**Background**

Line builders who supply packers of food, toiletries and small electronics need a four-axis delta picking robot. It hangs over a conveyor, picks up loose goods, turns them and places them in trays. They buy it from the catalogue in twos and threes, fit their own grippers, and judge it on rate, price and time lost to cleaning.

**Goals**

- Work zone 800 mm in diameter over at least 180 mm of height, and at least 280 mm high at its centre.
- Payload 8 kg, gripper included.
- 180 cycles a minute with 1 kg, on a path 25 mm up, 305 mm across and 25 mm down.
- The tool stays level and turns ±360°.
- Repeatability ±0.1 mm.
- Nothing drips or falls on the goods. All drive covers come off for wiping with one hand key.

**Constraints**

- 150 robots a year. Works cost of the robot without its cabinet: 6,000 US dollars at most.
- It hangs by M12 bolts from posts 250 mm high under the cell's steelwork. Nothing above the mounting face may reach the steelwork in any pose.
- Mass 80 kg at most, for a light hoist.
- Gripper interface ISO 9409-1-40-4-M6.
- Supply 380 V three-phase, 3.5 kW at most.
- IP54, halls up to 35 °C, two shifts a day.
- The maker is a machine builder with turning, milling, grinding, sheet metal, welding and assembly. Its regular suppliers cast, forge, extrude, mould plastics and rubber, form sheet plastic, heat treat and coat, and it buys drives and standard parts from stock.

The designer's answer:

**What the cycle asks**

The fast cycle sets the drives and the heavy payload sets the joints. At 180 cycles a minute, each 305 mm crossing has 0.167 s. With a smooth profile the tool peaks near 2 × 0.305 / 0.167 = 3.7 m/s. Everything that travels with the tool pays for that, so the first question is where the fourth motor goes.

On the platform it would need no shaft. But a 400 W servo with its reducer weighs about 2.9 kg, nearly three times the payload at full rate, and its cables would flex over the goods. I put it on the base and bring its rotation down through a telescopic shaft.

**Links for an 800 mm zone**

The shoulder axes lie level on a 168 mm radius, 120° apart. The elbow balls are 310 mm from them, the forearms are 750 mm long and the lines through each pair of platform balls pass 52 mm from the tool axis. At the lower rim the arm opposite the tool then swings 80° down. With 650 mm forearms the zone could hang higher, but at its rim they would swing asin(400/650) = 38° sideways, and sockets held on by springs have room for about 35°. So 750 it is.

At the rim the forearms swing asin(400/750) = 32° sideways, so the ball joints get ±35°.

**Arm drives and their heat**

I estimate 60 to 100 Nm RMS and 180 Nm peak at each shoulder in the fast cycle, with its corners rounded, and up to 118 Nm RMS in a nearly vertical lift 240 mm off centre. A 750 W servo at 3,000 rpm would give about 56 Nm and overheat. A 1.5 kW servo of 4.9 Nm through 25:1 at 94% would give 115 Nm and lose a few cycles in that lift. So I take the next size, 2 kW: that is 2,000 / 314 = 6.4 Nm, or 6.4 × 25 × 0.94 = 150 Nm at the arm, with room for its heavier rotor. It is 20 mm longer, and the pods are longer with it. The reducer allows 240 Nm at peak. 3,000 rpm through 25:1 is 720°/s, and 3.7 m/s on a 310 mm lever is about 680°/s.

The arm hub bolts straight to the reducer's output, whose two ball bearings carry the arm. A milled 6061 bracket, 24 mm thick, hangs each reducer under the base plate.

A drive may lose 120 W, and a shut cover would cook it. A 92 mm fan in each lid draws through a washable mat and blows on the servo. At 45 m³/h the air warms by 120 / (0.0125 × 1.2 × 1005) = 8 K. The covers are therefore open above, and servos, plugs, fans and reducers are sealed each by itself. Below, each bowl is closed and serves as a drip tray.

At 450 pairs of covers a year, injection moulds this large would not pay, so bowl and lid are vacuum formed from ABS with 3 mm walls. The cost limit also settles the base plate: 18 mm steel, laser cut and milled. Aluminium would save two thirds of its weight at a higher price, and the 80 kg limit does not ask for it.

**Light arms that hold on to their balls**

The upper arm is a 50 × 46 mm carbon tube bonded into a 7075 hub and elbow. The 240 Nm peak stresses it to 240,000 / 3,480 = 69 MPa at most. Roll pins back up each bond. The tube floats on them, so the curing jig alone sets the length.

Each arm drives two 16 × 13 mm carbon forearms, which keep the platform level. Every end has a socket with a plastic cup on a hardened 16 mm ball. Closed rod ends would need no springs, but they swing too little sideways. Open cups need a pull, so a spring joins the two sockets at each end of a pair. It hooks on small brackets of two link plates that pivot on the sockets, and so keeps its length as the forearms swing. Its force is 60 + 19 × 11.6 = 280 N as fitted. It acts 48 mm from the balls and bends each tube with up to 13.4 Nm, so the tubes have lengthwise plies under their woven skin.

**A shaft that stretches and still turns**

Over the whole zone, the universal joints stand 560 to 890 mm apart and tilt up to atan(400/560) = 35.5°. A ball spline would do it, but it is dear and its greased balls would run over the goods. I use two pairs of 14 × 11 mm steel tubes, crossed at right angles. Each pair is fixed in an end holder and a slider, and slides through dry acetal bushes in the other slider. The shaft runs from 549 to 904 mm, to polyurethane buffers.

Each rod is fast at both ends and works as a torsion tube: GJ/L = 75,000 × 2,334 / 406.5, or 430 Nm a radian. Two side by side and two halves in series give 430 again. I estimate 400 MPa in a rod if the tool jams at speed, so the rods are 420 stainless, hardened and tempered.

The joints' pins are hardened 420 in flanged composite bushes. They slide in by hand and are locked by set screws. The two yokes lie in phase, so the joints' speed errors cancel. The tool servo gives 12 Nm through 10:1, and 36 Nm at peak. On the platform a preloaded pair of angular contact bearings carries the spindle and the tool flange.

**Cables, assembly and cleaning**

No cable runs on a moving link. Each arm servo's two 8 mm cables leave the lid through a split rubber gland that stays on the plate. They run over the plate, clipped down on the two longer routes, to a junction box behind the tool servo, enter through rubber seals, and end at one keyed connector.

Brackets and drives go under the plate first, then the tool drive and wiring, then arms, shaft and platform. The forearms are set on their balls last and the springs hooked in with lever pliers, before the covers close. For cleaning, three M4 screws free a lid and four M5 screws its bowl. I chose heads that all take a 3 mm key.

**Check against the brief**

- Work zone: met. It is 800 mm across over 200 mm of height and 330 mm high at the centre, against 180 and 280 mm. The shoulders use 31° up to 80° down of their 35° and 80°.
- Payload 8 kg: to be tested. At 3 g and the worst place I estimate 157 Nm of an arm, against 240.
- 180 cycles a minute: to be tested. The hardest lift, nearly vertical and 240 mm off centre, may ask 118 Nm RMS of an arm, against 150.
- Level tool, ±360°: the turn is met, as its axis runs from −360° to 360°. The forearm pairs hold the tool level but for their length errors, whose tilt is to be measured.
- Repeatability ±0.1 mm: to be tested. Arm reducers of 3 arcmin would lose 0.27 mm at the elbow if the load reverses. That exceeds ±0.1 mm, so I take them with 1 arcmin, or 0.09 mm, at a higher price. The slanted forearms can stretch that to an estimated 1.6 × 0.09 = 0.14 mm at the tool, or ±0.07 mm, from one arm. Three arms together may pass the limit, so even these must be measured at the lower rim. Before that I have to work out whether the load at rest keeps each gear on one flank; if not, they need less backlash.
- No drips: to be tested. The bowls lie under the arm servos, but the arm reducers' output seals, the tool drive and the ball cups are outside them. The cups get food-grade grease; the seals have to hold. Wear dust from the shaft's dry bushes can also fall; if the test shows any, the shaft needs a bellows.
- One key for the covers: met, 3 mm.
- Headroom 250 mm: met. The tool servo reaches 207 mm and a raised elbow 154 mm. The connector stands 91 mm high, which leaves 159 mm for its hood and cable, so the hood needs a side entry.
- M12 bolts: met, six threads through the 18 mm plate.
- Mass 80 kg: to be tested. My tally by pieces comes near 73 kg with 1.5 kW arm servos, and the 2 kW ones add about 3 × 0.83 = 2.5 kg, so the robot is specified at 76 kg. That leaves only 4 kg, so the first robot must be weighed.
- Tool interface: met. The 40 mm bolt circle, four M6 threads, 6 mm dowel and 25 mm recess diameter follow the standard, and so does the rim, which is turned to 50 mm. On a rim of 60 mm, a gripper that centres there would not fit.
- Supply: 380 V is met: drives of the 400 V class accept it. The power is to be tested; the arm servos are chosen for torque, and I expect about 1 kW at full rate.
- IP54 and 35 °C: to be tested. I expect the servo's skin 40 K above the hall. In a 35 °C hall that is 75 °C and burns whoever wipes under an open cover. So each lid bears a hot-surface sign and stays shut until the winding reads below 50 °C, which skin bears for a minute. The controller has to keep the fans running after a stop and show when the covers may come off, which is not in the model yet. The cabinet's breaker is switched off before a lid is lifted, because its fan's blades are open below; the wait adds to the cleaning time.
- Two shifts a day: not shown. That is up to 180 × 60 × 16 = 172,800 cycles a day, for which bearing life, stud and spring fatigue and the wear of cups and bushes must be worked out.
- Cost: not costed. It must be quoted against the 6,000 dollars before release. The steel plate, the formed covers, the plain sliding shaft and the stock drives serve it; the larger arm servos and finer reducers count against it.

Three weak spots remain. The arms have no hard stops: the shoulders could drive the shaft against its end buffers, and only the controller prevents it. If it fails, the arms stall on a buffer with an estimated 2.6 kN. That could hit someone jogging the robot, so each arm needs fixed stops just past its 31° up and 80° down. That need is missed: the stops have to catch an arm and its geared rotor at full speed within the reducer's 240 Nm, and the cushions and seats for that are still to be worked out. All three arms together still reach the shaft's buffers, so the shaft must be worked out for a hit at full speed too. The stops are not in the model below yet, and hold up its release. The shaft twists 1.6° at 12 Nm drawn out, and about 2° near mid stroke. Whether the trays allow that is still to be asked of the buyer; if not, the rods must be thicker. And the drives' limit of 900°/s needs 3,750 rpm, above the arm servos' rated speed, which their supplier must confirm.

design.py (build123d, millimetres) builds the pieces and their assembly, and ends with product, the parts list, where each made piece names the folder of its shop programs. Its other words: bodies: what moves as one, the first standing still; joins: how the copies of a body hold; joints: a tree, each at 0 in the pose drawn; stops: copies that meet at the end of a range; loops: pins that close a linkage; couples: gears, screws, belts and cables; cables: drawn only; order: each copy with the way it comes from, and how far; show: about six seconds of the product at work; stands: false if it is held, hung or bolted down; mounted: what a wall, door or bench holds; yearly: how many are made in a year; spec: the ratings, loads, sizes and flows of such a product; drives: what moves each axis; tools: tool points with their payload. Part 1 of 4:

FILE: design.py
"""Four-axis delta picking robot: 800 mm work zone, 8 kg payload."""

import functools
import math
from types import SimpleNamespace as Sizes

from build123d import *


def sin(angle):
    return math.sin(math.radians(angle))


def cos(angle):
    return math.cos(math.radians(angle))


def tan(angle):
    return math.tan(math.radians(angle))


def polar(radius, angles):
    return [(radius * cos(a), radius * sin(a)) for a in angles]


def turned(point, angle):
    return (point[0] * cos(angle) - point[1] * sin(angle), point[0] * sin(angle) + point[1] * cos(angle))


# ---------------------------------------------------------------- axes and links
SECTOR_ANGLES = (180, 300, 60)
SHOULDER_R, SHOULDER_DROP = 168, 75  # shoulder axes from the centre, and under the plate's top
ARM_L, ARM_DROP, ARM_RISE = 308, 32, 5.8  # elbow balls along and under the tube's axis; the tube's angle as it stands
FOREARM_L, BALL_Y, PLATFORM_R = 750, 44, 52
TOP_JOINT_DROP, LOW_JOINT_RISE = 58, 50  # universal joints under the plate's top, and over the platform's balls
FLANGE_FACE = -22  # the tool flange's face, under the platform's balls
SHAFT_TURN = -26
SHOULDER_RANGE, TOOL_RANGE = [-35, 80], [-360, 360]  # downward and anticlockwise are positive

ELBOW_R = SHOULDER_R + ARM_L * cos(ARM_RISE) + ARM_DROP * sin(ARM_RISE)
FOREARM_LEAN = math.degrees(math.asin((ELBOW_R - PLATFORM_R) / FOREARM_L))
PLATFORM_Z = -FLANGE_FACE
ELBOW_Z = PLATFORM_Z + FOREARM_L * cos(FOREARM_LEAN)
SHOULDER_Z = ELBOW_Z - ARM_L * sin(ARM_RISE) + ARM_DROP * cos(ARM_RISE)
PLATE_TOP = SHOULDER_Z + SHOULDER_DROP

# ---------------------------------------------------------------- threads and fasteners
PITCH = {3: 0.5, 4: 0.7, 5: 0.8, 6: 1, 8: 1.25, 12: 1.75}
TAP_DRILL = {3: 2.5, 4: 3.3, 5: 4.2, 6: 5, 8: 6.8, 12: 10.2}
CLEAR = {3: 3.4, 4: 4.5, 5: 5.5, 6: 6.6, 8: 9}
CAP_HEAD = {4: (7, 3), 5: (8.5, 4), 6: (10, 5), 8: (13, 6)}  # ISO 4762: head, key
SUNK_HEAD = {3: (6.72, 2), 4: (8.96, 2.5), 6: (13.44, 4)}  # ISO 10642: head, key
BUTTON_HEAD = {3: (5.7, 1.65, 2), 4: (7.6, 2.2, 2.5), 5: (9.5, 2.75, 3)}  # ISO 7380: head, height, key
FLANGED_HEAD = {5: (11.8, 1, 8.7)}  # ISO 7380-2: flange, its height, dome
LOW_HEAD = {5: (8.5, 3.5, 3)}  # DIN 7984: head, height, key
PRESS, SLIP = 0.03, 0.02  # interference of a pressed pin or bush; play of a pilot in its recess
ROLL_PIN_D, ROLL_PIN_WALL, ROLL_PIN_LEAD, ROLL_PIN_SLOT, ROLL_PIN_SUNK = 4, 0.8, 0.75, 0.5, 1  # ISO 8752
LEAD, EDGE = 0.3, 0.5  # chamfers at a hole's mouth, and on a turned end or a plate's edge
DOWEL_FLOAT = 0.5  # beside a pilot or a first dowel, a dowel only clocks its piece: it stands in a slot, with so much room each way
DIAMOND_LAND, DIAMOND_ANGLE = 1, 60  # in a reducer's round hole it is a diamond pin, whose head gives about 0.05 toward the pilot and away from it
DIAMOND_HEAD_L, HUB_SHANK, STEM_SHANK = 8.5, (4, 8), (3, 4)  # the head is shut in between its shoulder and the hole's floor; shanks: diameter, length
DRILL_POINT, JIG_POINT, REAM_ROOM = 140, 118, 1.5  # drill points; drilled depth under a reamed hole
CORNERS = (45, 135, 225, 315)

# ---------------------------------------------------------------- base plate
PLATE_T, LOBE_END, LOBE_R, LOBE_SHOULDER, LOBE_CUT, LOBE_CORNER_R = 18, 149, 268, 103, 30, 20
NOTCH_R, NOTCH_Y = 175, 36  # room for an arm's upward swing
PLATE_CORNERS = [(NOTCH_R, -60, 30), (NOTCH_R, NOTCH_Y, 20), (LOBE_R, NOTCH_Y, 15), (LOBE_R, LOBE_SHOULDER, 30),
                 (LOBE_R - (LOBE_END - LOBE_SHOULDER) * tan(LOBE_CUT), LOBE_END, LOBE_CORNER_R), (62, LOBE_END, 12), (20, 205, 25)]  # one third: x, y, radius
CEILING_M, CEILING_HOLES = 12, [(150, -103), (115, -105)]  # three pads for the cell's posts, 250 high, which clear the tool servo (207), the elbows (154) and the connector's hood
BRACKET_SCREW_X, BRACKET_DOWEL_X = (-66, -50, 50, 66), (-34, 34)
BRACKET_BORE_D, BRACKET_BORE_DEEP, BRACKET_TAP_DEEP = 14, 9, 19  # for the M8 heads and threads
DOWEL_D, DOWEL_L, DOWEL_HOLE_DEEP = 6, 16, 9
PLATE_TAP_DEEP = 11
ARCH_X, ARCH_R = -44, 22  # cable exit in each lid

# ---------------------------------------------------------------- wiring on the plate
CABLE_D, CABLE_OFF, CABLE_BEND_R = 8, 5.5, 24  # each servo's two cables come out of the lid's arch and run side by side in clips, clear of the paint
P_CLIP_W, P_CLIP_T, P_CLIP_BEND, P_CLIP_GAP, P_CLIP_HOLE, P_CLIP_SCREW_X, P_CLIP_END = 10, 1.2, 1, 0.2, 4.4, 12, 17
CABLE_Z = P_CLIP_T + CABLE_D / 2
CONNECTOR_AT, CONNECTOR_HOLES = (0, 140), (32, 103)  # size 16B heavy-duty connector, behind the tool servo
CONNECTOR_FLANGE, CONNECTOR_BODY, CONNECTOR_INSERT = (43, 113, 4), (43, 94, 29), (26, 78, 15)
RISER, RISER_CORNER_R, RISER_HOLES, RISER_TAP_DEEP = (60, 140, 62), 6, (48, 128), 7.5  # the junction box under the connector
RISER_ROOM, RISER_ROOM_R, RISER_WINDOW, RISER_WINDOW_R = (44, 124, 49), 14, (36, 84), 8.5  # room for shields, cores and their service loops
O_RING_D, O_RING_WAY, O_RING_GROOVE = 2, (52, 132, 18), (3, 1.5)  # the riser's seal, squeezed by a quarter
SEAL_SLOT, SEAL_SQUEEZE, SEAL_HEAD, ENTRY_Z, ENTRY_Y, ENTRY_IN = (26, 13), 0.5, 2, 11, (-21, 3, 27), 3  # a rubber plug grips each pair of cables in the riser's wall
RISER_WALL = (RISER[0] - RISER_ROOM[0]) / 2
EARTH_AT, EARTH_WASHER, TERMINAL_T = (15, 47), (6.4, 11, 0.7), 0.8  # from the riser's middle; the paint is masked under the washer
BOND_AT, BOND_PAD, BOND_WASHER = (-9, -52), (18, 0.3), (4.3, 8, 0.5)  # the riser's own earth screw, under its deck; its pad is masked and stays bare
PE_AT, PE_TAP_DEEP = (16, -7), 8  # y and z of the two earth screws in the side of the connector's frame
EARTH_WIRE_D, EARTH_BEND_R, EARTH_LOOP_Z, BOND_LOOP_Z = 2.4, 8, (40, 15), 5  # the earth wires' service loops in the riser
TOOL_CABLE_Y, TOOL_CABLE_Z = 44, 60  # where the tool servo's cables come down
EXIT_R, TURN_UP = SHOULDER_R + ARCH_X, RISER_WALL + CABLE_BEND_R + ENTRY_IN
ENTRIES = [(side * (RISER[0] / 2 - TURN_UP), CONNECTOR_AT[1] + y) for side, y in zip((-1, 1, -1), ENTRY_Y)]  # where each pod's cables turn up to the connector
RUN_X, RISE_L = 70, 50  # the cables pass the tool drive so far out, and rise over so long a way to the riser's seals
EXITS = [turned((EXIT_R, LOBE_END), angle) for angle in SECTOR_ANGLES]
ROUTES = [  # from each pod to the riser
    [EXITS[0], turned((EXIT_R, 80), SECTOR_ANGLES[0]), (-RUN_X, -20), (-RUN_X, ENTRIES[0][1] - RISE_L), (-RUN_X, ENTRIES[0][1]), ENTRIES[0]],
    [EXITS[1], turned((EXIT_R, 107), SECTOR_ANGLES[1]), (RUN_X, 16), (RUN_X, ENTRIES[1][1] - RISE_L), (RUN_X, ENTRIES[1][1]), ENTRIES[1]],
    [EXITS[2], (EXITS[2][0] + (EXITS[2][1] - ENTRIES[2][1]) * tan(SECTOR_ANGLES[2]), ENTRIES[2][1]), ENTRIES[2]],
]
CLIP_SPOTS = [(0, 0, 34), (0, 2, 75), (1, 1, 45), (1, 2, 60)]  # route, straight, and how far along it

# ---------------------------------------------------------------- drive bracket and pod (x outward, y along the shoulder axis)
SEAM = SHOULDER_DROP - PLATE_T  # the plate's underside, where bowl and lid meet
BRACKET_FRONT, BRACKET_BACK, BRACKET_R = 41, 65, 78
BRACKET_MID = (BRACKET_FRONT + BRACKET_BACK) / 2
POD_START, POD_NECK_R, POD_NECK_FLARE, POD_NECK_END = 44, 76, 3, 98
POD_WAIST_R, POD_FLARE, POD_R, POD_BELLY_R, POD_NOSE_R = 120, 11, 110, 180, 100
POD_WALL, POD_PLAY, POD_GAP = 3, 0.3, 0.2
POD_DRAFT = 3
POD_RIM = SEAM * tan(POD_DRAFT)
SEAT_R = POD_NECK_R - POD_WALL - POD_PLAY
LID_H, LID_SLOPE, LID_EDGE_R, LID_GAP = 61, 28, 6, 0.5
LID_SCREW_Y, LID_SCREW_IN, LID_HOLE_D = 254, 16, 11
LID_BOSS_D, LID_BOSS_BORE, LID_BOSS_FLOOR, MOULD_DRAFT, GLUE_GAP = 16, 10.2, 3, 1, 0.1
LUG_PAD, LUG_BOSS_D, LUG_BOSS_L, LUG_WEB, LUG_FILLET, INSERT_M, INSERT_D, INSERT_L = (24, 3.5, 20), 11, 9, 3, 1, 4, 5, 8
GLAND_LIP, GLAND_SLIT, GLAND_PLAY = 2, 1, 0.3  # a split grommet, which stays on the plate and its cables when the lid is lifted
FAN_Y, VENT_W, INLET_PITCH, INLET_SLOTS, INLET_L = 300, 6, 10, 7, 80  # a fan under each lid draws through a filter and blows down on the servo
OUTLET_Y, OUTLET_PITCH, OUTLET_ROWS, OUTLET_X, OUTLET_L, OUTLET_LEAN, OUTLET_DEEP = 168, 12, 5, 28, 50, 45, 8  # louvres over the reducer throw the warm air away from the inlet
FILTER_T, FILTER_MAT, FILTER_SILL, FILTER_BAR = 10, (75, 84, 8), 3, 2  # the mat is pulled out over the sill for washing
FAN_S, FAN_T, FAN_PITCH, FAN_HOLE, FAN_FLANGE, FAN_BORE, FAN_HUB, FAN_STRUT, FAN_BLADES = 92, 25, 82.5, 4.3, 4, 88.2, 37, 3, 7
SIGN_Y, SIGN_R, SIGN_CORNER_R, SIGN_T = 234, 17.3, 2, 0.3  # the hot-surface sign on each lid, between the louvres and the fan
FAN_SOCKET, FAN_PLUG, FAN_SCREW = (8, 4, 5), (11, 7, 12), (4.8, 20, 7, 5)  # the screw's thread, length, head and hole
FAN_LEAD_D, FAN_LEAD_BEND_R, FAN_LOOP = 3, 12, (-72, 250, -45)  # the lead's service loop hangs in the bowl, so that the lid can be laid aside
SUPPORT_T, SUPPORT_BEND_R, SUPPORT_H, SUPPORT_FOOT, SUPPORT_LEG = 5, 5, 39, 23, 30
SUPPORT_FOOT_HOLES, SUPPORT_TAP_DEEP = [(-14, -6), (-14, 6)], 11
SUPPORT_LEG_HOLES = [(22, -12.5), (22, 12.5)]

# ---------------------------------------------------------------- bought drives; z from the mounting face, steps as (diameter, from, to)
ARM_REDUCER = Sizes(  # two planetary stages, with a square flange
    ratio=25, last_ratio=5, outside=[(90, -29, 0), (94, 0, 102)], flange=(100, 8), bolt_circle=112,
    inside=[(78, -29, -10), (73, -10, 0), (78, 0, 16), (72, 16, 72), (47, 72, 90), (56, 90, 118), (95, 118, 122)],
    carrier=[(63, -30, -20), (60, -20, 19)], recess=(31.5, 5), screw=6, screw_circle=50, screw_deep=14, dowel=6,
    screw_angles=[22.5 + 45 * k for k in range(1, 8)], dowel_angle=22.5,  # ISO 9409-1-50-7-M6
    output_seal=(63, 78, -28, -21), output_bearings=[(60, 78, -20, -10), (60, 78, 0, 10)], lock_ring=(60, 69, 10, 15),
    planet=(10, 26.8, 20, 42), planet_r=22.5, middle=[(17.8, 19.5, 44), (62, 44, 50)], first_planet=(8, 26.8, 51, 67), first_planet_r=22.5,
    input=[(17.8, 50.5, 72), (25, 72, 102), (46, 102, 116)], input_bearing=(25, 47, 72, 84), input_seal=(25, 47, 90, 84), clamp=(6, 20, 16, 6), cap=(0, 10, 36, 39))
TOOL_REDUCER = Sizes(  # 64 class, one planetary stage
    ratio=10, outside=[(64, -16, 0), (88, 0, 4), (64, 4, 48)], bolt_circle=79,
    inside=[(52, -16, -10), (47, -10, -3), (43, -3, 3), (47, 3, 14), (54, 14, 29), (32, 29, 40), (42, 40, 62), (50, 62, 65)],
    carrier=[(40, -19.5, -10), (35, -10, 14)], recess=(20, 3), screw=5, screw_circle=31.5, screw_deep=8, dowel=5,
    screw_angles=CORNERS, dowel_angle=0,  # ISO 9409-1-31.5-4-M5
    output_seal=(40, 52, -15, -10.5), output_bearings=[(35, 47, -10, -3), (35, 47, 3, 10)], lock_ring=(35, 42, 10, 13),
    planet=(5, 23.8, 15, 27), planet_r=15,
    input=[(5.8, 14.5, 29), (20, 29, 41), (32, 41, 61)], input_bearing=(20, 32, 29, 36), input_seal=(20, 32, 40, 36), clamp=(4, 12, 11.5, 4), cap=(0, 7, 23, 26))
ARM_SERVO = Sizes(  # 2 kW with brake; it stands on a corner, so that a driver reaches the reducer's screws
    frame=100, length=202, flange_t=10, notch=17, pilot=(95, 3), bolt_circle=115, screw=8, tap_deep=18, turn=-45,
    inside=[(22, -3, 1), (52, 1, 16), (86, 16, 128), (40, 128, 140), (78, 140, 202)],
    rotor=[(19, -45, 1), (25, 1, 16), (28, 16, 24), (42, 24, 120), (22, 120, 128), (17, 128, 170), (8, 170, 185)],
    stator=(43, 86, 18, 126), front_bearing=(25, 52, 1, 16), rear_bearing=(17, 40, 128, 140),
    brake=(20, 78, 142, 165), brake_disc=(17, 52, 165.2, 170), code_disc=(8, 36, 182, 184), encoder=(10, 78, 186, 187.6), cover=(0, 78, 198, 202),
    plugs=(133, 180), plug=(14, 26, 30))
TOOL_SERVO = Sizes(  # 400 W
    frame=60, length=142, flange_t=6, notch=10, pilot=(50, 3), bolt_circle=70, screw=5, tap_deep=14, turn=0,
    inside=[(17, -3, 1), (35, 1, 12), (52, 12, 98), (28, 98, 106), (50, 106, 142)],
    rotor=[(14, -30, 1), (15, 1, 12), (19, 12, 22), (28, 22, 88), (16, 88, 98), (12, 98, 110), (8, 110, 124)],
    stator=(29, 52, 15, 95), front_bearing=(15, 35, 1, 12), rear_bearing=(12, 28, 98, 106),
    code_disc=(8, 36, 121, 123), encoder=(10, 50, 125, 126.6), cover=(0, 50, 139, 142),
    plugs=(73, 119), plug=(12, 26, 30))
RECEPTACLE_BASE, RECEPTACLE, PLUG_GRIP = 2, (16, 20, 6), 0.02  # the keyed socket under a servo's power plug
ENCODER_SOCKET_D, ENCODER_SOCKET_FLAT = 21, 9  # round, so that neither plug goes on the other's socket
LIP_GRIP = 0.4  # a shaft seal's lip
ARM_SERVO_Z, TOOL_SERVO_Z = ARM_REDUCER.inside[-1][2], TOOL_REDUCER.inside[-1][2]

# ---------------------------------------------------------------- upper arm
HUB_D, HUB_W, HUB_BLEND, HUB_EDGE = 72, 70, 3, 1.5
HUB_SPIGOT_L, HUB_FLOOR, HUB_BORE_D, HUB_CORE_D, HUB_CORE_DEEP = 4, 14, 11, 25, 56
SLEEVE_D, SLEEVE_END, SLEEVE_EDGE, HUB_GROOVE_X, HUB_PORT_X = 60, 85, 1.5, 66, 73
GROOVE_W, GROOVE_DEEP, PORT_D, PORT_ANGLES = 1.5, 0.7, 4, range(0, 360, 60)  # the glue goes in through the ports
TUBE_D, TUBE_BORE, TUBE_START, TUBE_END, TUBE_SEAT_D, SEAT_LEAD = 50, 46, 40, 298, 50.2, 0.8
TUBE_FLOAT, PIN_FLOAT = 1, 1  # room behind each end of a carbon tube and round the pins through it: the curing jig alone sets length and twist
ARM_PIN_L = 8  # roll pins in two facing ports keep hub and elbow on the tube if a bond fails
DISC_D, DISC_T, DISC_SCREW_X, DISC_TAP_DEEP = 67, 3, 20, 8
ELBOW_START, ELBOW_L, ELBOW_GROOVES, ELBOW_PORT_Z, ELBOW_RAMP_Z, ELBOW_EDGE = 252, 63, (12.5, 26), 20, 36, 0.7
ELBOW_BORE = 44
LUG_Y, LUG_TIP, LUG_WAIST_R, LUG_CORNER_R = 23, 40, 10, 2  # the studs' seats, on elbow and platform alike
CAP_D, CAP_T, CAP_Y, CAP_TIP, CAP_CORNER_R, CAP_PLAY, ZERO_PAD_X, ZERO_PAD_R = 56.5, 1.5, 20, 36.5, 2.5, 0.2, 38, 5.5
ZERO_PAD_BLEND = 8.5

# ---------------------------------------------------------------- ball joints and forearm
BALL_D, STUD_COLLAR_D, STUD_COLLAR_L, STUD_FLATS, STUD_NECK_D, STUD_NECK = 16, 13, 7, 11, 7, (10.5, 12)
STUD_NECK_BLEND = 2  # the neck is bent to and fro in every cycle: it is blended at both ends, and hardened with the ball
STUD_M, STUD_THREAD_L, STUD_RELIEF_D, STUD_RELIEF_L, STUD_TAP_DEEP = 8, 12, 6, 3, 14
HEAD_D, SHANK_D, SOCKET_L, SOCKET_FACE, COVE_Z, COVE_R, PUSH_HOLE_D, PIVOT_Z = 30, 22, 68, 3, 18, 10, 3, 48
FOREARM_D, FOREARM_BORE, FOREARM_SEAT_D = 16, 13, 16.2
FOREARM_START = 36  # the pivot pin passes through the tube, and keeps the socket on it if the bond fails
SOCKET_FLOOR = FOREARM_START - TUBE_FLOAT
CUP_D, CUP_DEEP, CUP_POINT, CUP_MOUTH_D, CUP_PLAY, CUP_PRESS = 20, 6, 118, 17.5, 0.07, 0.06  # pressed in, the cup keeps 0.08 on the ball's diameter
CUP_THROAT, GREASE_POCKET = 2, (5, 0.5)  # the cup's wall runs on past the ball's middle; its pole holds food-grade grease
LINK_L, LINK_T, LINK_GAP, LINK_EYE_R, LINK_END_R = 20, 3, 29, 8.5, 5.5
PIVOT_D, PIVOT_BORE, PIVOT_BORE_DEEP = 6, 2.5, 8
BUSH_D, BUSH_FLANGE_D, BUSH_FLANGE_T, BUSH_PLAY, BUSH_PRESS = 8, 11, 3.3, 0.2, 0.08
SPRING_PIN_D, SPRING_SEAT_D, SPRING_SEAT_W, SPRING_PIN_TAP_DEEP = 6, 4.6, 3, 6
SPRING_WIRE, SPRING_D, SPRING_COILS, SPRING_FREE, SPRING_BODY = 2.8, 18, 8, 41, 37  # it keeps the cups on their balls with the full payload, and bears being spread over a ball

# ---------------------------------------------------------------- telescopic shaft
STEM_D, STEM_FLANGE_D, STEM_FLANGE_T, STEM_ROOT_D = 12, 40, 4, 18
KNOB_D, KNOB_FLATS, KNOB_Z, KNOB_COLLAR_D, KNOB_COLLAR_Z, KNOB_TIP_D, KNOB_TIP_Z = 22, 20, 7, 19, 12, 16, 11  # the stem's head, inside the ring
RING_X, RING_Y, RING_H, RING_FLAT_X, RING_FLAT_Y, RING_CORNER_R, RING_EDGE = 24.4, 21.9, 18, 12, 9.5, 3, 0.7
RING_WINDOW, RING_HOLE_D, RING_HOLE_DEEP = (35, 23.4, 8.5), 9, 12  # a hole lightens each slanted side
YOKE_W, YOKE_IN, YOKE_OUT, YOKE_BASE, YOKE_THROAT, YOKE_FACE, YOKE_KNEE, YOKE_EAR_CUT = 16, 25.5, 33, 13, 24, 32, (12.5, 14), 4
YOKE_SEAT, YOKE_SEAT_PLAY = 2, 0.05
JOINT_BORE, JOINT_D, JOINT_L, JOINT_FLANGE_D, JOINT_WALL = 8, 10, 7.5, 15, 1  # flanged composite bushes, ISO 3547, good for 7 kN each; a jammed tool puts 1.6 kN on one
JOINT_SEAM = 0.2  # where a wrapped bush closes
PIN_PLAY, PIN_END_PLAY = 0.02, 0.1  # the pins are ground f7 and slide in by hand; the cross screws seat on their pin's ends, so far off the bushes' flanges
CROSS_SCREW_M, CROSS_SCREW_L, PIN_TAP_DEEP = 5, 8, 9.5
CROSS_GROOVE, KNOB_SCREW_L = (4.15, 0.4), 6  # a set screw in the head's tip holds the cross pin
JOINT_PIN_L, JOINT_GROOVE, PIN_PULL_DEEP = 15, (3.15, 0.3), 5  # it is drawn by its thread
PIN_SCREW_X, PIN_SCREW_L, PIN_SPOT_D, PIN_SPOT_Z = 29.6, 8, 4, 14  # the set screw in each arm of a yoke
HOLDER_D, HOLDER_L, HOLDER_EDGE, SLIDER_L, SLIDER_FLATS, SLIDER_EDGE = 56, 20, 1.5, 30, 53, 1.5
ROD_D, ROD_R, ROD_L, ROD_SCREW_Z = 14, 16, 451, 10
UPPER_ROD_ANGLE, LOWER_ROD_ANGLE = 90, 0  # the two pairs cross, and the yokes lie in phase
ROD_WALL, ROD_SEAT_D, ROD_SEAT_DEEP, ROD_HOLE_D, ROD_SCREW_SUNK = 1.5, 14.1, 16, 4.2, 0.5  # each rod is fast against turning in its holder and in its slider, and carries the torque as a torsion tube
ROD_PIN_Z, ROD_PIN_L = 10, 22  # a roll pin clocks and holds each rod in its holder
SLIDE_BUSH_D, SLIDE_PLAY, SLIDE_SLIT = 18, 0.03, 1.5  # slit, so that it springs off its rod for a change
SLIDE_LIP, SLIDE_END_PLAY, ROD_WAY_D = 2, 0.1, 15  # each bush lies between a lip in its bore and the keeper plate
KEEPER_T, KEEPER_SCREW_R, KEEPER_SCREW_L, KEEPER_TAP_DEEP = 1.5, 19, 8, 8
SIGHT_D = 3  # a hole in the slider's side shows that its bush is in
BUFFER_D, BUFFER_H, BUFFER_STUD, BUFFER_TAP_DEEP = 15, 10, 10, 13  # a polyurethane buffer ends the stroke each way
ROD_START = YOKE_FACE + HOLDER_L - ROD_SEAT_DEEP
SLIDER_START = ROD_START + ROD_L - SLIDER_L
SHAFT_L = PLATE_TOP - TOP_JOINT_DROP - PLATFORM_Z - LOW_JOINT_RISE
SHAFT_RANGE = [SLIDER_START + SLIDER_L + BUFFER_H + YOKE_FACE + HOLDER_L - SHAFT_L, 2 * SLIDER_START - BUFFER_H - SHAFT_L]

# ---------------------------------------------------------------- platform (z from the plane of its balls)
PLATFORM_T, PLATFORM_BAR, PLATFORM_WAIST_R, PLATFORM_EDGE = 14, 14, 8.5, 1
BOSS_D, BOSS_BOTTOM, BOSS_TOP, LOCK_HOLE_D, LOCK_HOLE_DEEP = 50, -11, 10, 3, 5
WINDOW_X, WINDOW_SIZE = 37, (14, 32, 4.5)
BEARING_BORE, BEARING_D, BEARING_W, BEARING_RINGS, BEARING_Z, LIP_D = 25, 37, 7, (28.8, 33), -9, 34  # 71805 at 25 degrees, back to back: their load centres lie 21 apart
BEARING_GRIP = 0.01  # k5 on the spindle, N7 in the platform
CLIP_GROOVE_D, CLIP_GROOVE_W, CLIP_T, CLIP_B, CLIP_GAP = 39, 1.6, 1.5, 3, 7  # a spiral ring without lugs in a DIN 472 groove: it bears on the outer ring alone
BEARING_TOP = BEARING_Z + 2 * BEARING_W
SPINDLE_COLLAR_D, SPINDLE_END, SPINDLE_M, SPINDLE_PITCH, SPINDLE_RELIEF = 29, -14, 24, 1.5, (21.5, 4.5, 7.5)
NUT_D, NUT_FLATS, NUT_Z, NUT_TOP, NUT_NOSE_D, NUT_EDGE = 40, 36, 10.5, 16.5, 28, 1
NUT_SCREW_L = 6  # locks the nut
FLANGE_D, FLANGE_T, FLANGE_BOSS_D, FLANGE_TOP, FLANGE_GROOVE, FLANGE_GROOVE_W = 50, 7, 33, -12, 0.5, 0.8
TOOL_RECESS, TOOL_CIRCLE, TOOL_M, TOOL_DOWEL_D = (25, 4), 40, 6, 6  # ISO 9409-1-40-4-M6
FLANGE_SCREWS, FLANGE_DOWEL_AT, FLANGE_DOWEL_D, FLANGE_DOWEL_DEEP, SPINDLE_TAP_DEEP = polar(7, (60, 180, 300)), (9.5, 0), 4, 5, 10


# ================================================================ sketches and hole shapes
def section(points):
    """Half section of a round piece about Z: (radius, z), or (radius, z, arc radius) at the end of an arc."""
    with BuildSketch(Plane.XZ) as sketch:
        with BuildLine():
            for a, b in zip(points, [*points[1:], points[0]]):
                if len(b) == 3:
                    RadiusArc(a[:2], b[:2], -b[2])
                elif math.dist(a[:2], b) > 1e-6:
                    Line(a[:2], b)
        make_face()
    return sketch.sketch


def stepped(steps, bore=0):
    return section([(bore / 2, steps[0][1]), *[(d / 2, z) for d, *ends in steps for z in ends], (bore / 2, steps[-1][2])])


def rounded(corners):
    """A polygon of (x, y, radius)."""
    with BuildSketch() as sketch:
        Polygon(*[corner[:2] for corner in corners], align=None)
        for x, y, radius in corners:
            if radius:
                fillet(sketch.vertices().sort_by_distance((x, y, 0))[0], radius)
    return sketch.sketch


@functools.cache
def hole_shape(*points):
    with BuildPart() as shape:
        revolve(section([(0, 1), (points[0][0], 1), *points]), Axis.Z)
    return shape.part


def drill_end(d, depth, point=DRILL_POINT):
    return (d / 2, -depth), (0, -depth - d / 2 / tan(point / 2))


def drilled(d, depth, point=DRILL_POINT):
    return hole_shape((d / 2, 0), *drill_end(d, depth, point))


def through(d, depth):
    """A tapped or reamed hole that runs out, with its lead-in."""
    return hole_shape((d / 2 + LEAD, 0), (d / 2, -LEAD), (d / 2, -depth), (0, -depth))


def tapped(m, depth):
    return hole_shape((m / 2 + LEAD, 0), (m / 2, -LEAD), (m / 2, -depth), (TAP_DRILL[m] / 2, -depth), *drill_end(TAP_DRILL[m], depth + 3 * PITCH[m]))


def reamed(d, depth):
    return hole_shape((d / 2 + LEAD, 0), (d / 2, -LEAD), (d / 2, -depth), (round(d - 0.2, 1) / 2, -depth), *drill_end(round(d - 0.2, 1), depth + REAM_ROOM))


def slot_outline(dowel_d):
    """Its flanks hold the dowel; x lies on the line to the pilot or the first dowel."""
    with BuildSketch() as outline:
        SlotOverall(dowel_d + 2 * DOWEL_FLOAT, dowel_d + SLIP)
    return outline.sketch


def slotted(dowel_d, depth):
    """A dowel's slot, with its lead-in."""
    with BuildPart() as shape:
        extrude(slot_outline(dowel_d), amount=-depth)
        extrude(Pos(0, 0, -LEAD) * slot_outline(dowel_d), amount=2 * LEAD, taper=-45)
    return shape.part


def countersunk(m, depth):
    head = SUNK_HEAD[m][0]
    return hole_shape((head / 2, 0), (CLEAR[m] / 2, (CLEAR[m] - head) / 2), (CLEAR[m] / 2, -depth), (0, -depth))


def at(origin, z=(0, 0, 1), x=None):
    """A place whose z axis points along z."""
    return Location(Plane(origin, x_dir=x or ((0, 0, 1) if abs(z[2]) < 0.5 else (1, 0, 0)), z_dir=z))


ON_BASE = (Align.CENTER, Align.CENTER, Align.MIN)
HANGING = (Align.CENTER, Align.CENTER, Align.MAX)
FLIP = Rot(180, 0, 0)


# ================================================================ base
def in_sectors(points):
    return [turned(point, angle) for angle in SECTOR_ANGLES for point in points]


PLATE_OUTLINE = [(*turned(corner, angle), corner[2]) for angle in SECTOR_ANGLES for corner in PLATE_CORNERS]
PLATE_SCREWS = in_sectors([(SHOULDER_R + x, BRACKET_MID) for x in BRACKET_SCREW_X])
PLATE_DOWELS = in_sectors([(SHOULDER_R + x, BRACKET_MID) for x in BRACKET_DOWEL_X])
PLATE_DOWEL_HOLES = PLATE_DOWELS[::2]  # each bracket's inner dowel locates it, and its outer dowel clocks it
PLATE_SLOTS = [Pos(point) * Rot(0, 0, angle) for point, angle in zip(PLATE_DOWELS[1::2], SECTOR_ANGLES)]
TOOL_REDUCER_SCREWS = polar(TOOL_REDUCER.bolt_circle / 2, [22.5 + 45 * k for k in range(8)])
CONNECTOR_SCREWS, RISER_SCREWS = ([(a * x / 2, b * y / 2) for a in (-1, 1) for b in (-1, 1)] for x, y in (CONNECTOR_HOLES, RISER_HOLES))
RISER_TAPS = [(CONNECTOR_AT[0] + x, CONNECTOR_AT[1] + y) for x, y in RISER_SCREWS]
EARTH_TAP = (CONNECTOR_AT[0] + EARTH_AT[0], CONNECTOR_AT[1] + EARTH_AT[1])
SEAL_SEATS = [*[at((side * RISER[0] / 2, y, ENTRY_Z), (side, 0, 0), (0, 1, 0)) for side, y in zip((-1, 1, -1), ENTRY_Y)], at((0, -RISER[1] / 2, ENTRY_Z), (0, -1, 0), (1, 0, 0))]


def on_route(route, straight, far):
    """A place on a straight of a cable route; y runs along it."""
    a, b = (Vector(corner) for corner in ROUTES[route][straight:straight + 2])
    heading = (b - a).normalized()
    return at(a + heading * far, x=(heading.Y, -heading.X, 0))


CLIPS = [on_route(*spot) * Rot(0, 0, turn) * Pos(CABLE_OFF, 0) for spot in CLIP_SPOTS for turn in (0, 180)]
CLIP_TAPS = [tuple((clip * Pos(P_CLIP_SCREW_X, 0)).position)[:2] for clip in CLIPS]


def make_base_plate():
    with BuildPart() as plate:
        extrude(rounded(PLATE_OUTLINE), amount=PLATE_T, dir=(0, 0, -1))
        chamfer(plate.faces().sort_by(Axis.Z)[0].edges() + plate.faces().sort_by(Axis.Z)[-1].edges(), EDGE)
        add(through(TOOL_REDUCER.outside[0][0], PLATE_T), mode=Mode.SUBTRACT)
        with Locations(*PLATE_SCREWS):
            Hole(CLEAR[8] / 2)
            add(through(BRACKET_BORE_D, BRACKET_BORE_DEEP), mode=Mode.SUBTRACT)  # counterbore
        with Locations(*PLATE_DOWEL_HOLES):
            add(through(DOWEL_D, PLATE_T), mode=Mode.SUBTRACT)
        with Locations(*PLATE_SLOTS):
            add(slotted(DOWEL_D, PLATE_T), mode=Mode.SUBTRACT)
        with Locations(*in_sectors(CEILING_HOLES)):
            add(through(CEILING_M, PLATE_T), mode=Mode.SUBTRACT)
        with Locations(*TOOL_REDUCER_SCREWS, *RISER_TAPS, *CLIP_TAPS):
            add(tapped(4, PLATE_TAP_DEEP), mode=Mode.SUBTRACT)
        with Locations(EARTH_TAP):
            add(tapped(6, PLATE_TAP_DEEP), mode=Mode.SUBTRACT)
    return plate.part


def u_outline(radius, flare):
    """Round under the shoulder axis, with straight sides up to the plate."""
    with BuildSketch() as sketch:
        with BuildLine():
            ThreePointArc((-radius, 0), (0, -radius), (radius, 0))
            Polyline((radius, 0), (radius + flare, SEAM), (-radius - flare, SEAM), (-radius, 0))
        make_face()
    return sketch.sketch


SUPPORT_X = POD_NECK_R - POD_WALL + (BRACKET_BACK - POD_START) * tan(POD_NECK_FLARE) + SUPPORT_H / 2 * tan(POD_DRAFT)
SUPPORTS = [Pos(side * SUPPORT_X, BRACKET_BACK, SUPPORT_H / 2) * Rot(0, 90 - side * (90 - POD_DRAFT), 0) for side in (1, -1)]
FOOT_HOLES = [at((x, 0, z), (0, 1, 0)) for x, z in SUPPORT_FOOT_HOLES]
LEG_HOLES = [Rot(0, 0, -POD_NECK_FLARE) * at((0, y, z), (1, 0, 0)) for y, z in SUPPORT_LEG_HOLES]
SUPPORT_SCREWS = [support * hole for support in SUPPORTS for hole in FOOT_HOLES]
BOWL_SCREWS = [support * hole * Pos(0, 0, POD_WALL) for support in SUPPORTS for hole in LEG_HOLES]
DRIVE = at((0, BRACKET_BACK, 0), (0, 1, 0), (0, 0, -1))  # the reducer's mounting face; the servo's plugs lie on top
ARM_REDUCER_SCREWS = polar(ARM_REDUCER.bolt_circle / 2, CORNERS)


def make_drive_bracket():
    with BuildPart() as bracket:
        extrude(Plane.XZ.offset(-BRACKET_FRONT) * u_outline(BRACKET_R, 0), amount=POD_START - BRACKET_FRONT, dir=(0, 1, 0))
        chamfer(bracket.faces().sort_by(Axis.Y)[0].edges() + bracket.faces().sort_by(Axis.Y)[-1].edges().sort_by(Axis.Z)[:-1], EDGE)
        extrude(Plane.XZ.offset(-POD_START) * u_outline(SEAT_R, POD_RIM), amount=BRACKET_BACK - POD_START, dir=(0, 1, 0))  # the bowl's neck lies on it
        chamfer(bracket.faces().sort_by(Axis.Y)[-1].edges(), EDGE)
        with Locations(DRIVE):
            add(through(ARM_REDUCER.outside[0][0], BRACKET_BACK - BRACKET_FRONT), mode=Mode.SUBTRACT)
            chamfer(bracket.faces().sort_by(Axis.Y)[0].inner_wires()[0].edges(), LEAD)
            with Locations(*ARM_REDUCER_SCREWS):
                add(through(6, BRACKET_BACK - BRACKET_FRONT), mode=Mode.SUBTRACT)
        with Locations(*SUPPORT_SCREWS):
            add(tapped(5, SUPPORT_TAP_DEEP), mode=Mode.SUBTRACT)
        with Locations(*[(x, BRACKET_MID, SEAM) for x in BRACKET_SCREW_X]):
            add(tapped(8, BRACKET_TAP_DEEP), mode=Mode.SUBTRACT)
        with Locations(*[(x, BRACKET_MID, SEAM) for x in BRACKET_DOWEL_X]):
            add(reamed(DOWEL_D - PRESS, DOWEL_HOLE_DEEP), mode=Mode.SUBTRACT)
    return bracket.part


def make_pod_support():
    with BuildPart() as support:
        with BuildSketch(Plane.XY.offset(-SUPPORT_H / 2)):
            with BuildLine():
                FilletPolyline((-SUPPORT_FOOT, 0), (0, 0), turned((0, SUPPORT_LEG), -POD_NECK_FLARE), radius=SUPPORT_BEND_R + SUPPORT_T)
                offset(amount=SUPPORT_T, side=Side.LEFT)
            make_face()
        extrude(amount=SUPPORT_H)
        with Locations(*[hole * Pos(0, 0, SUPPORT_T) for hole in FOOT_HOLES]):
            add(drilled(CLEAR[5], SUPPORT_T), mode=Mode.SUBTRACT)
        with Locations(*LEG_HOLES):
            add(drilled(5, SUPPORT_T), mode=Mode.SUBTRACT)  # M5
    return support.part


def make_connector_riser():
    (wide, deep), (x, y, r) = O_RING_GROOVE, O_RING_WAY
    with BuildPart() as riser:
        with BuildSketch():
            RectangleRounded(*RISER[:2], RISER_CORNER_R)
            RectangleRounded(*RISER_WINDOW, RISER_WINDOW_R, mode=Mode.SUBTRACT)
        extrude(amount=RISER[2])
        chamfer(riser.faces().sort_by(Axis.Z)[-1].edges(), EDGE)
        with BuildSketch():
            RectangleRounded(*RISER_ROOM[:2], RISER_ROOM_R)
        extrude(amount=RISER_ROOM[2], mode=Mode.SUBTRACT)
        with Locations((*BOND_AT, RISER_ROOM[2])):
            Cylinder(BOND_PAD[0] / 2, BOND_PAD[1], align=ON_BASE, mode=Mode.SUBTRACT)
        with Locations((*BOND_AT, RISER[2])):
            add(through(4, RISER[2] - RISER_ROOM[2]), mode=Mode.SUBTRACT)  # M4; the connector's gasket covers it
        with BuildSketch():
            RectangleRounded(x + wide, y + wide, r + wide / 2)
            RectangleRounded(x - wide, y - wide, r - wide / 2, mode=Mode.SUBTRACT)
        extrude(amount=deep, mode=Mode.SUBTRACT)
        with BuildSketch(*[Plane(seat) for seat in SEAL_SEATS]):
            SlotOverall(*SEAL_SLOT)
        extrude(amount=-RISER_WALL - 2, mode=Mode.SUBTRACT)
        with Locations(*RISER_SCREWS):
            Hole(CLEAR[4] / 2)
        with Locations(*[(*point, RISER[2]) for point in CONNECTOR_SCREWS]):
            add(tapped(4, RISER_TAP_DEEP), mode=Mode.SUBTRACT)
    return riser.part


def make_cable_seal():
    """At its free size; z runs along the cables, and its head lies on the riser's wall."""
    with BuildPart() as seal:
        for over, length in ((SEAL_SQUEEZE, -RISER_WALL), (SEAL_HEAD, SEAL_HEAD)):
            with BuildSketch():
                SlotOverall(*[size + 2 * over for size in SEAL_SLOT])
            extrude(amount=length)
        chamfer(seal.faces().sort_by(Axis.Z)[0].edges(), 2 * SEAL_SQUEEZE)
        with GridLocations(2 * CABLE_OFF, 0, 2, 1):
            Hole(CABLE_D / 2)
    return seal.part


# ================================================================ pod
def on_arc(centre, radius, heading):
    """The point of an arc of the pod's plan at which its side flares by heading."""
    return (centre[0] + radius * cos(heading), centre[1] - radius * sin(heading))


WAIST = on_arc((POD_NECK_R + (POD_NECK_END - POD_START) * tan(POD_NECK_FLARE), POD_NECK_END), POD_WAIST_R, POD_NECK_FLARE)
FLARE_FROM = on_arc(WAIST, -POD_WAIST_R - POD_BELLY_R, POD_FLARE)
BELLY = (POD_R - POD_BELLY_R, FLARE_FROM[1] + (POD_R - POD_BELLY_R - FLARE_FROM[0]) / tan(POD_FLARE))
NOSE_HEADING = -math.degrees(math.acos((POD_BELLY_R - POD_R) / (POD_BELLY_R - POD_NOSE_R)))
NOSE = on_arc(BELLY, POD_BELLY_R - POD_NOSE_R, NOSE_HEADING)
LID_SCREW_HEADING = math.degrees(math.asin((BELLY[1] - LID_SCREW_Y) / (POD_BELLY_R + POD_RIM - LID_SCREW_IN)))
LID_SCREW_X = on_arc(BELLY, POD_BELLY_R + POD_RIM - LID_SCREW_IN, LID_SCREW_HEADING)[0]
NOSE_SCREW_R = POD_NOSE_R + POD_RIM - LID_SCREW_IN
LID_SCREWS = [Pos(LID_SCREW_X, LID_SCREW_Y) * Rot(0, 0, -LID_SCREW_HEADING), Pos(0, NOSE[1] + NOSE_SCREW_R) * Rot(0, 0, 90),
              Pos(-LID_SCREW_X, LID_SCREW_Y) * Rot(0, 0, 180 + LID_SCREW_HEADING)]  # x points at the wall
GLAND = Pos(ARCH_X, LOBE_END + LID_GAP, 0) * Rot(90 - POD_DRAFT, 0, 0)  # on the lid's end wall
FILTER = Pos(0, FAN_Y, LID_H - POD_WALL - FILTER_T)
FAN = FILTER * Pos(0, 0, -FAN_T)  # its outlet face

FAN_HOLES = polar(FAN_PITCH / 2 / cos(45), CORNERS)
FAN_SCREWS = [Pos(x, FAN_Y + y, LID_H) for x, y in FAN_HOLES]
FAN_SEAT = at((-FAN_S / 2, 0, FAN_SOCKET[1] / 2), (-1, 0, 0), (0, 1, 0))
INLETS = [(INLET_PITCH * (k - (INLET_SLOTS - 1) / 2), FAN_Y) for k in range(INLET_SLOTS)]
OUTLETS = [Pos(side * OUTLET_X, OUTLET_Y + row * OUTLET_PITCH, LID_H) * Rot(OUTLET_LEAN, 0, 0) for row in range(OUTLET_ROWS) for side in (-1, 1)]


def pod_plan(inset, start, half=False):
    """The pod seen from above at the height of its axis: neck, waist, belly and nose."""
    arcs = [(WAIST, -POD_WAIST_R - inset, POD_NECK_FLARE, POD_FLARE), (BELLY, POD_BELLY_R - inset, POD_FLARE, NOSE_HEADING), (NOSE, POD_NOSE_R - inset, NOSE_HEADING, -90)]
    waist, belly, nose = ([on_arc(centre, radius, h) for h in (a, (a + b) / 2, b)] for centre, radius, a, b in arcs)
    neck = (waist[0][0] - (waist[0][1] - start) * tan(POD_NECK_FLARE), start)
    with BuildSketch() as plan:
        with BuildLine():
            Line(neck, waist[0])
            ThreePointArc(*waist)
            Line(waist[2], belly[0])
            ThreePointArc(*belly)
            if half:
                ThreePointArc(*nose)
                Polyline(nose[2], (0, start), neck)
            else:
                mirror(about=Plane.YZ)
                ThreePointArc(nose[0], nose[2], (-nose[0][0], nose[0][1]))
                Line(neck, (-neck[0], start))
        make_face()
    return plan.face() if plan.face().normal_at().Z > 0 else -plan.face()


def sloped(face, bottom, top, angle):
    """A block whose sides lean in by angle; the face is its section at z = 0."""
    with BuildPart() as block:
        extrude(Pos(0, 0, bottom) * face, amount=top - bottom, dir=(0, 0, 1))
        draft(block.faces().filter_by(lambda side: abs(side.normal_at().Z) < 0.5), Plane.XY, angle)
    return block.part


def bowl_body(inset, start, top):
    with BuildPart() as body:
        revolve(pod_plan(inset, start, half=True), Axis.Y, 180)
        add(sloped(pod_plan(inset, start), 0, top, -POD_DRAFT))
    return body.part


def make_pod_bowl():
    """Shut below: it is the drip tray between its drive and the goods, and comes off to be wiped out."""
    with BuildPart() as bowl:
        add(bowl_body(0, POD_START - 10, SEAM - POD_GAP))
        add(bowl_body(POD_WALL, POD_START - 20, SEAM + 5), mode=Mode.SUBTRACT)
        split(bisect_by=Plane.XZ.offset(-POD_START - POD_GAP), keep=Keep.BOTTOM)
        with Locations(*BOWL_SCREWS):
            add(drilled(CLEAR[5], POD_WALL + 1), mode=Mode.SUBTRACT)
    return bowl.part


def lid_body(inset):
    """The lid as a solid with round edges; its end wall follows the plate's lobe."""
    clear, skirt = LID_GAP + LID_EDGE_R, -20
    corner = PLATE_CORNERS[4][0] - SHOULDER_R + clear * tan(45 - LOBE_CUT / 2)
    lobe = rounded([(-200, 0, 0), (corner + (LOBE_END + clear) * tan(LOBE_CUT), 0, 0), (corner, LOBE_END + clear, LOBE_CORNER_R + clear), (-200, LOBE_END + clear, 0)])
    with BuildPart() as core:
        add(sloped(pod_plan(LID_EDGE_R / cos(LID_SLOPE) - POD_RIM, POD_START), skirt, LID_H - LID_EDGE_R, LID_SLOPE))
        add(sloped(lobe.face(), skirt - 1, LID_H, -POD_DRAFT), mode=Mode.SUBTRACT)
        offset(amount=LID_EDGE_R - inset, kind=Kind.ARC)
    return core.part


def arch_outline(radius, foot):
    with BuildSketch() as arch:
        with Locations((0, PLATE_T)):
            Circle(radius)
            Rectangle(2 * radius, PLATE_T - foot, align=(Align.CENTER, Align.MAX))
        with Locations((0, foot)):
            Rectangle(4 * radius, 2 * radius, align=(Align.CENTER, Align.MAX), mode=Mode.SUBTRACT)
    return arch.sketch


def make_pod_lid():
    with BuildPart() as lid:
        add(lid_body(0))
        add(lid_body(POD_WALL), mode=Mode.SUBTRACT)
        split(bisect_by=Plane.XY.offset(POD_GAP))
        extrude(GLAND * arch_outline(ARCH_R, -10), amount=POD_WALL + 1, both=True, mode=Mode.SUBTRACT)
        with Locations(*LID_SCREWS):
            Cylinder(LID_HOLE_D / 2, LID_H, align=ON_BASE, mode=Mode.SUBTRACT)
        with BuildSketch(Plane.XY.offset(LID_H)):
            with Locations(*INLETS):
                SlotOverall(INLET_L, VENT_W, rotation=90)
        extrude(amount=-POD_WALL - 1, mode=Mode.SUBTRACT)
        with BuildSketch(*[Plane(outlet) for outlet in OUTLETS]):
            SlotOverall(OUTLET_L, VENT_W)
        extrude(amount=OUTLET_DEEP, both=True, mode=Mode.SUBTRACT)
        with Locations(*FAN_SCREWS):
            CounterSinkHole(FAN_SCREW[3] / 2, FAN_SCREW[2] / 2, POD_WALL + 1, 90)
    return lid.part


GLAND_T = POD_WALL + GLAND_PLAY + GLAND_LIP


def make_cable_gland():
    """The lid's arch comes down over it, in front of its lip."""
    with BuildPart() as gland:
        extrude(arch_outline(ARCH_R - GLAND_PLAY, 0), amount=GLAND_T - GLAND_LIP, dir=(0, 0, -1))
        extrude(Pos(0, 0, -GLAND_T) * arch_outline(ARCH_R + GLAND_LIP, 0), amount=GLAND_LIP, dir=(0, 0, 1))
        with BuildSketch(Plane.YZ):
            Polygon((0, 0), (PLATE_T, 0), (PLATE_T, LID_GAP + PLATE_T * tan(POD_DRAFT)), (0, LID_GAP), align=None)  # this pad is glued on the plate's edge
        extrude(amount=ARCH_R - GLAND_PLAY, both=True)
        with BuildSketch():
            with Locations((0, PLATE_T + CABLE_Z)):
                with PolarLocations(CABLE_OFF, 2):
                    Circle(CABLE_D / 2)
                    Rectangle(ARCH_R, GLAND_SLIT, align=(Align.MIN, Align.CENTER))  # each cable is laid in from the side, under a free wing
        extrude(amount=-GLAND_T, mode=Mode.SUBTRACT)
    return gland.part


def make_lid_boss():
    wall = NOSE_SCREW_R + LID_SCREW_IN - POD_WALL / cos(LID_SLOPE) - GLUE_GAP
    with BuildPart() as boss:
        taper = LID_H * tan(MOULD_DRAFT)
        revolve(section([(CLEAR[4] / 2, 0), (LID_BOSS_D / 2, 0), (LID_BOSS_D / 2 - taper, LID_H), (LID_BOSS_BORE / 2 + taper, LID_H),
                         (LID_BOSS_BORE / 2, LID_BOSS_FLOOR), (CLEAR[4] / 2, LID_BOSS_FLOOR)]), Axis.Z)
        with Locations((-NOSE_SCREW_R, 0)):
            Cone(wall, wall - LID_H * tan(LID_SLOPE), LID_H, align=ON_BASE, rotation=(0, 0, 180), mode=Mode.INTERSECT)  # glued under the lid's slope
    return boss.part


INSERT_HOLE = [(0, 0), (INSERT_D / 2, 0), (INSERT_D / 2, -INSERT_L), (INSERT_M / 2, -INSERT_L), (INSERT_M / 2, -LUG_BOSS_L), (0, -LUG_BOSS_L)]  # the knurled insert is moulded in


def make_bowl_lug():
    wall = NOSE_SCREW_R + LID_SCREW_IN - POD_WALL - GLUE_GAP
    width, thick, high = LUG_PAD
    reach = wall - NOSE_SCREW_R
    with BuildPart() as lug:
        with BuildSketch() as pad:
            with Locations((reach - thick, 0)):
                Rectangle(2 * thick, width, align=(Align.MIN, Align.CENTER))
        extrude(amount=-high, taper=MOULD_DRAFT)
        with BuildSketch() as boss:
            Circle(LUG_BOSS_D / 2)
            Rectangle(reach, LUG_WEB, align=(Align.MIN, Align.CENTER))
            add(pad.sketch)
            fillet(boss.vertices().filter_by(lambda v: abs(abs(v.Y) - LUG_WEB / 2) < 1e-3), LUG_FILLET)
        extrude(amount=-LUG_BOSS_L, taper=MOULD_DRAFT)
        with Locations((-NOSE_SCREW_R, 0)):
            Cone(wall - high * tan(POD_DRAFT), wall, high, align=HANGING, rotation=(0, 0, 180), mode=Mode.INTERSECT)  # glued to the bowl's wall
        revolve(section(INSERT_HOLE), Axis.Z, mode=Mode.SUBTRACT)
    return lug.part


# ================================================================ upper arm (x along the tube, y along the shoulder axis)
HUB_FACE = at((0, HUB_W / 2, 0), (0, 1, 0), (0, 0, -1))  # on the reducer's output
HUB_SCREWS = polar(ARM_REDUCER.screw_circle / 2, ARM_REDUCER.screw_angles)
HUB_DOWEL = polar(ARM_REDUCER.screw_circle / 2, [ARM_REDUCER.dowel_angle])[0]
DISC = at((0, -HUB_W / 2, 0), (0, -1, 0), (1, 0, 0))
HUB_PORTS = [Rot(angle, 0, 0) * at((HUB_PORT_X, SLEEVE_D / 2, 0), (0, 1, 0)) for angle in PORT_ANGLES]
ELBOW_PORTS = [Rot(0, 0, angle) * at((0, SLEEVE_D / 2, ELBOW_PORT_Z), (0, 1, 0)) for angle in PORT_ANGLES]
ELBOW_STUDS = [at((ARM_DROP, side * LUG_Y, ARM_L - ELBOW_START), (0, side, 0)) for side in (-1, 1)]
PORT_DEEP = (SLEEVE_D - TUBE_D) / 2 + 1
ARM_PIN_X = (HUB_PORT_X, ELBOW_START + ELBOW_PORT_Z)
ARM_PINS = [at((x, side * (SLEEVE_D / 2 - ROLL_PIN_SUNK), 0), (0, side, 0)) for x in ARM_PIN_X for side in (-1, 1)]


def make_arm_hub():
    spigot, seat = (ARM_REDUCER.recess[0] - SLIP) / 2, TUBE_SEAT_D / 2
    with BuildPart() as hub:
        with BuildSketch(Plane((0, 0, 0), x_dir=(-1, 0, 0), z_dir=(0, 1, 0))):
            Circle(HUB_D / 2)
        extrude(amount=HUB_W / 2, both=True)
        with BuildSketch(Plane((0, 0, 0), x_dir=(0, 0, -1), z_dir=(1, 0, 0))):
            Circle(SLEEVE_D / 2)
        extrude(amount=SLEEVE_END)
        fillet(hub.edges().filter_by(GeomType.BSPLINE), HUB_BLEND)
        chamfer(hub.faces().sort_by(Axis.Y)[0].edges() + hub.faces().sort_by(Axis.Y)[-1].edges(), HUB_EDGE)
        chamfer(hub.faces().sort_by(Axis.X)[-1].edges(), SLEEVE_EDGE)
        along = Rot(0, 90, 0)
        revolve(along * stepped([(SLEEVE_D + 2, HUB_GROOVE_X - GROOVE_W / 2, HUB_GROOVE_X + GROOVE_W / 2)], SLEEVE_D - 2 * GROOVE_DEEP), Axis.X, mode=Mode.SUBTRACT)
        revolve(along * section([(0, TUBE_START), (seat, TUBE_START), (seat, SLEEVE_END - SEAT_LEAD), (seat + SEAT_LEAD, SLEEVE_END), (0, SLEEVE_END)]), Axis.X, mode=Mode.SUBTRACT)
        revolve(HUB_FACE * section([(0, 0), (spigot, 0), (spigot, HUB_SPIGOT_L - EDGE), (spigot - EDGE, HUB_SPIGOT_L), (0, HUB_SPIGOT_L)]), Axis.Y)
        with Locations(*[HUB_FACE * Pos(*point, -HUB_W) * FLIP for point in HUB_SCREWS]):
            CounterBoreHole(CLEAR[6] / 2, HUB_BORE_D / 2, HUB_W - HUB_FLOOR, HUB_W)
        with Locations(HUB_FACE * Pos(HUB_DOWEL)):
            add(reamed(HUB_SHANK[0] - PRESS, DOWEL_HOLE_DEEP), mode=Mode.SUBTRACT)
        with Locations(DISC):
            add(drilled(HUB_CORE_D, HUB_CORE_DEEP), mode=Mode.SUBTRACT)
            with GridLocations(2 * DISC_SCREW_X, 0, 2, 1):
                add(tapped(3, DISC_TAP_DEEP), mode=Mode.SUBTRACT)
        with Locations(*HUB_PORTS):
            add(drilled(PORT_D, PORT_DEEP), mode=Mode.SUBTRACT)
    return hub.part


def make_hub_disc():
    with BuildPart() as disc:
        Cylinder(DISC_D / 2, DISC_T, align=ON_BASE)
        with Locations(*[(side * DISC_SCREW_X, 0, DISC_T) for side in (-1, 1)]):
            add(countersunk(3, DISC_T), mode=Mode.SUBTRACT)
    return disc.part


def keyhole(d, half_width, tip, corner_r):
    """The elbow seen from its end: the sleeve, and the lug under it."""
    with BuildSketch() as sketch:
        Circle(d / 2)
        Rectangle(tip, 2 * half_width, align=(Align.MIN, Align.CENTER))
        fillet(sketch.vertices().filter_by(lambda v: abs(abs(v.Y) - half_width) < 1e-3 and v.X < tip - 1), LUG_WAIST_R)
        fillet(sketch.vertices().group_by(Axis.X)[-1], corner_r)
    return sketch.sketch


def elbow_outline():
    with BuildSketch() as sketch:
        add(keyhole(SLEEVE_D, LUG_Y, LUG_TIP, LUG_CORNER_R))
        with Locations((ZERO_PAD_X, 0)):
            Circle(ZERO_PAD_R)  # the zeroing boss
        fillet(sketch.vertices().filter_by(lambda v: abs(v.X - LUG_TIP) < 1e-3 and abs(v.Y) < ZERO_PAD_R), ZERO_PAD_BLEND)
    return sketch.sketch


def cap_outline(play=0.0):
    with BuildSketch() as sketch:
        add(keyhole(CAP_D + 2 * play, CAP_Y + play, CAP_TIP + play, CAP_CORNER_R + play))
        with Locations((ZERO_PAD_X, 0)):
            Circle(ZERO_PAD_R - play, mode=Mode.SUBTRACT)  # the zeroing gauge touches the elbow here
        fillet(sketch.vertices().filter_by(lambda v: v.X > CAP_TIP - 1 and abs(v.Y) < ZERO_PAD_R + 1), CAP_CORNER_R + play)
    return sketch.sketch


ELBOW_SWING = math.hypot(LUG_TIP, LUG_Y) + 1
ELBOW_OUTSIDE = [(SLEEVE_D / 2 - SLEEVE_EDGE, 0), (SLEEVE_D / 2, SLEEVE_EDGE), (SLEEVE_D / 2, ELBOW_RAMP_Z), (ELBOW_SWING, ELBOW_RAMP_Z + ELBOW_SWING - SLEEVE_D / 2), (ELBOW_SWING, ELBOW_L)]
ELBOW_INSIDE = [(TUBE_SEAT_D / 2 + SEAT_LEAD, 0), (TUBE_SEAT_D / 2, SEAT_LEAD), (TUBE_SEAT_D / 2, TUBE_END - ELBOW_START), (ELBOW_BORE / 2, TUBE_END - ELBOW_START), (ELBOW_BORE / 2, ELBOW_L)]


def make_elbow():
    with BuildPart() as elbow:
        extrude(elbow_outline(), amount=ELBOW_L)
        chamfer(elbow.faces().sort_by(Axis.Z)[-1].edges(), ELBOW_EDGE)
        revolve(section(ELBOW_OUTSIDE + ELBOW_INSIDE[::-1]), Axis.Z, mode=Mode.INTERSECT)
        for z in ELBOW_GROOVES:
            revolve(stepped([(SLEEVE_D + 2, z - GROOVE_W / 2, z + GROOVE_W / 2)], SLEEVE_D - 2 * GROOVE_DEEP), Axis.Z, mode=Mode.SUBTRACT)
        extrude(Pos(0, 0, ELBOW_L) * cap_outline(CAP_PLAY), amount=-CAP_T, mode=Mode.SUBTRACT)
        with Locations(*ELBOW_STUDS):
            add(tapped(STUD_M, STUD_TAP_DEEP), mode=Mode.SUBTRACT)
        with Locations(*ELBOW_PORTS):
            add(drilled(PORT_D, PORT_DEEP), mode=Mode.SUBTRACT)
    return elbow.part


def make_elbow_cap():
    with BuildPart() as cap:
        extrude(cap_outline(), amount=CAP_T)
    return cap.part


# ================================================================ ball joint and forearm
BALL_Z, BALL_R = BALL_Y - LUG_Y, BALL_D / 2
STUD_THREAD = [(STUD_M / 2 - 1, -STUD_THREAD_L), (STUD_M / 2, 1 - STUD_THREAD_L), (STUD_M / 2, 0)]
STUD_HEAD = [(STUD_COLLAR_D / 2, 0), (STUD_COLLAR_D / 2, STUD_COLLAR_L), (STUD_NECK_D / 2, STUD_NECK[0]), (STUD_NECK_D / 2, STUD_NECK[1]),
             (BALL_R * cos(45), BALL_Z - BALL_R * sin(45)), (0, BALL_Z + BALL_R, BALL_R)]
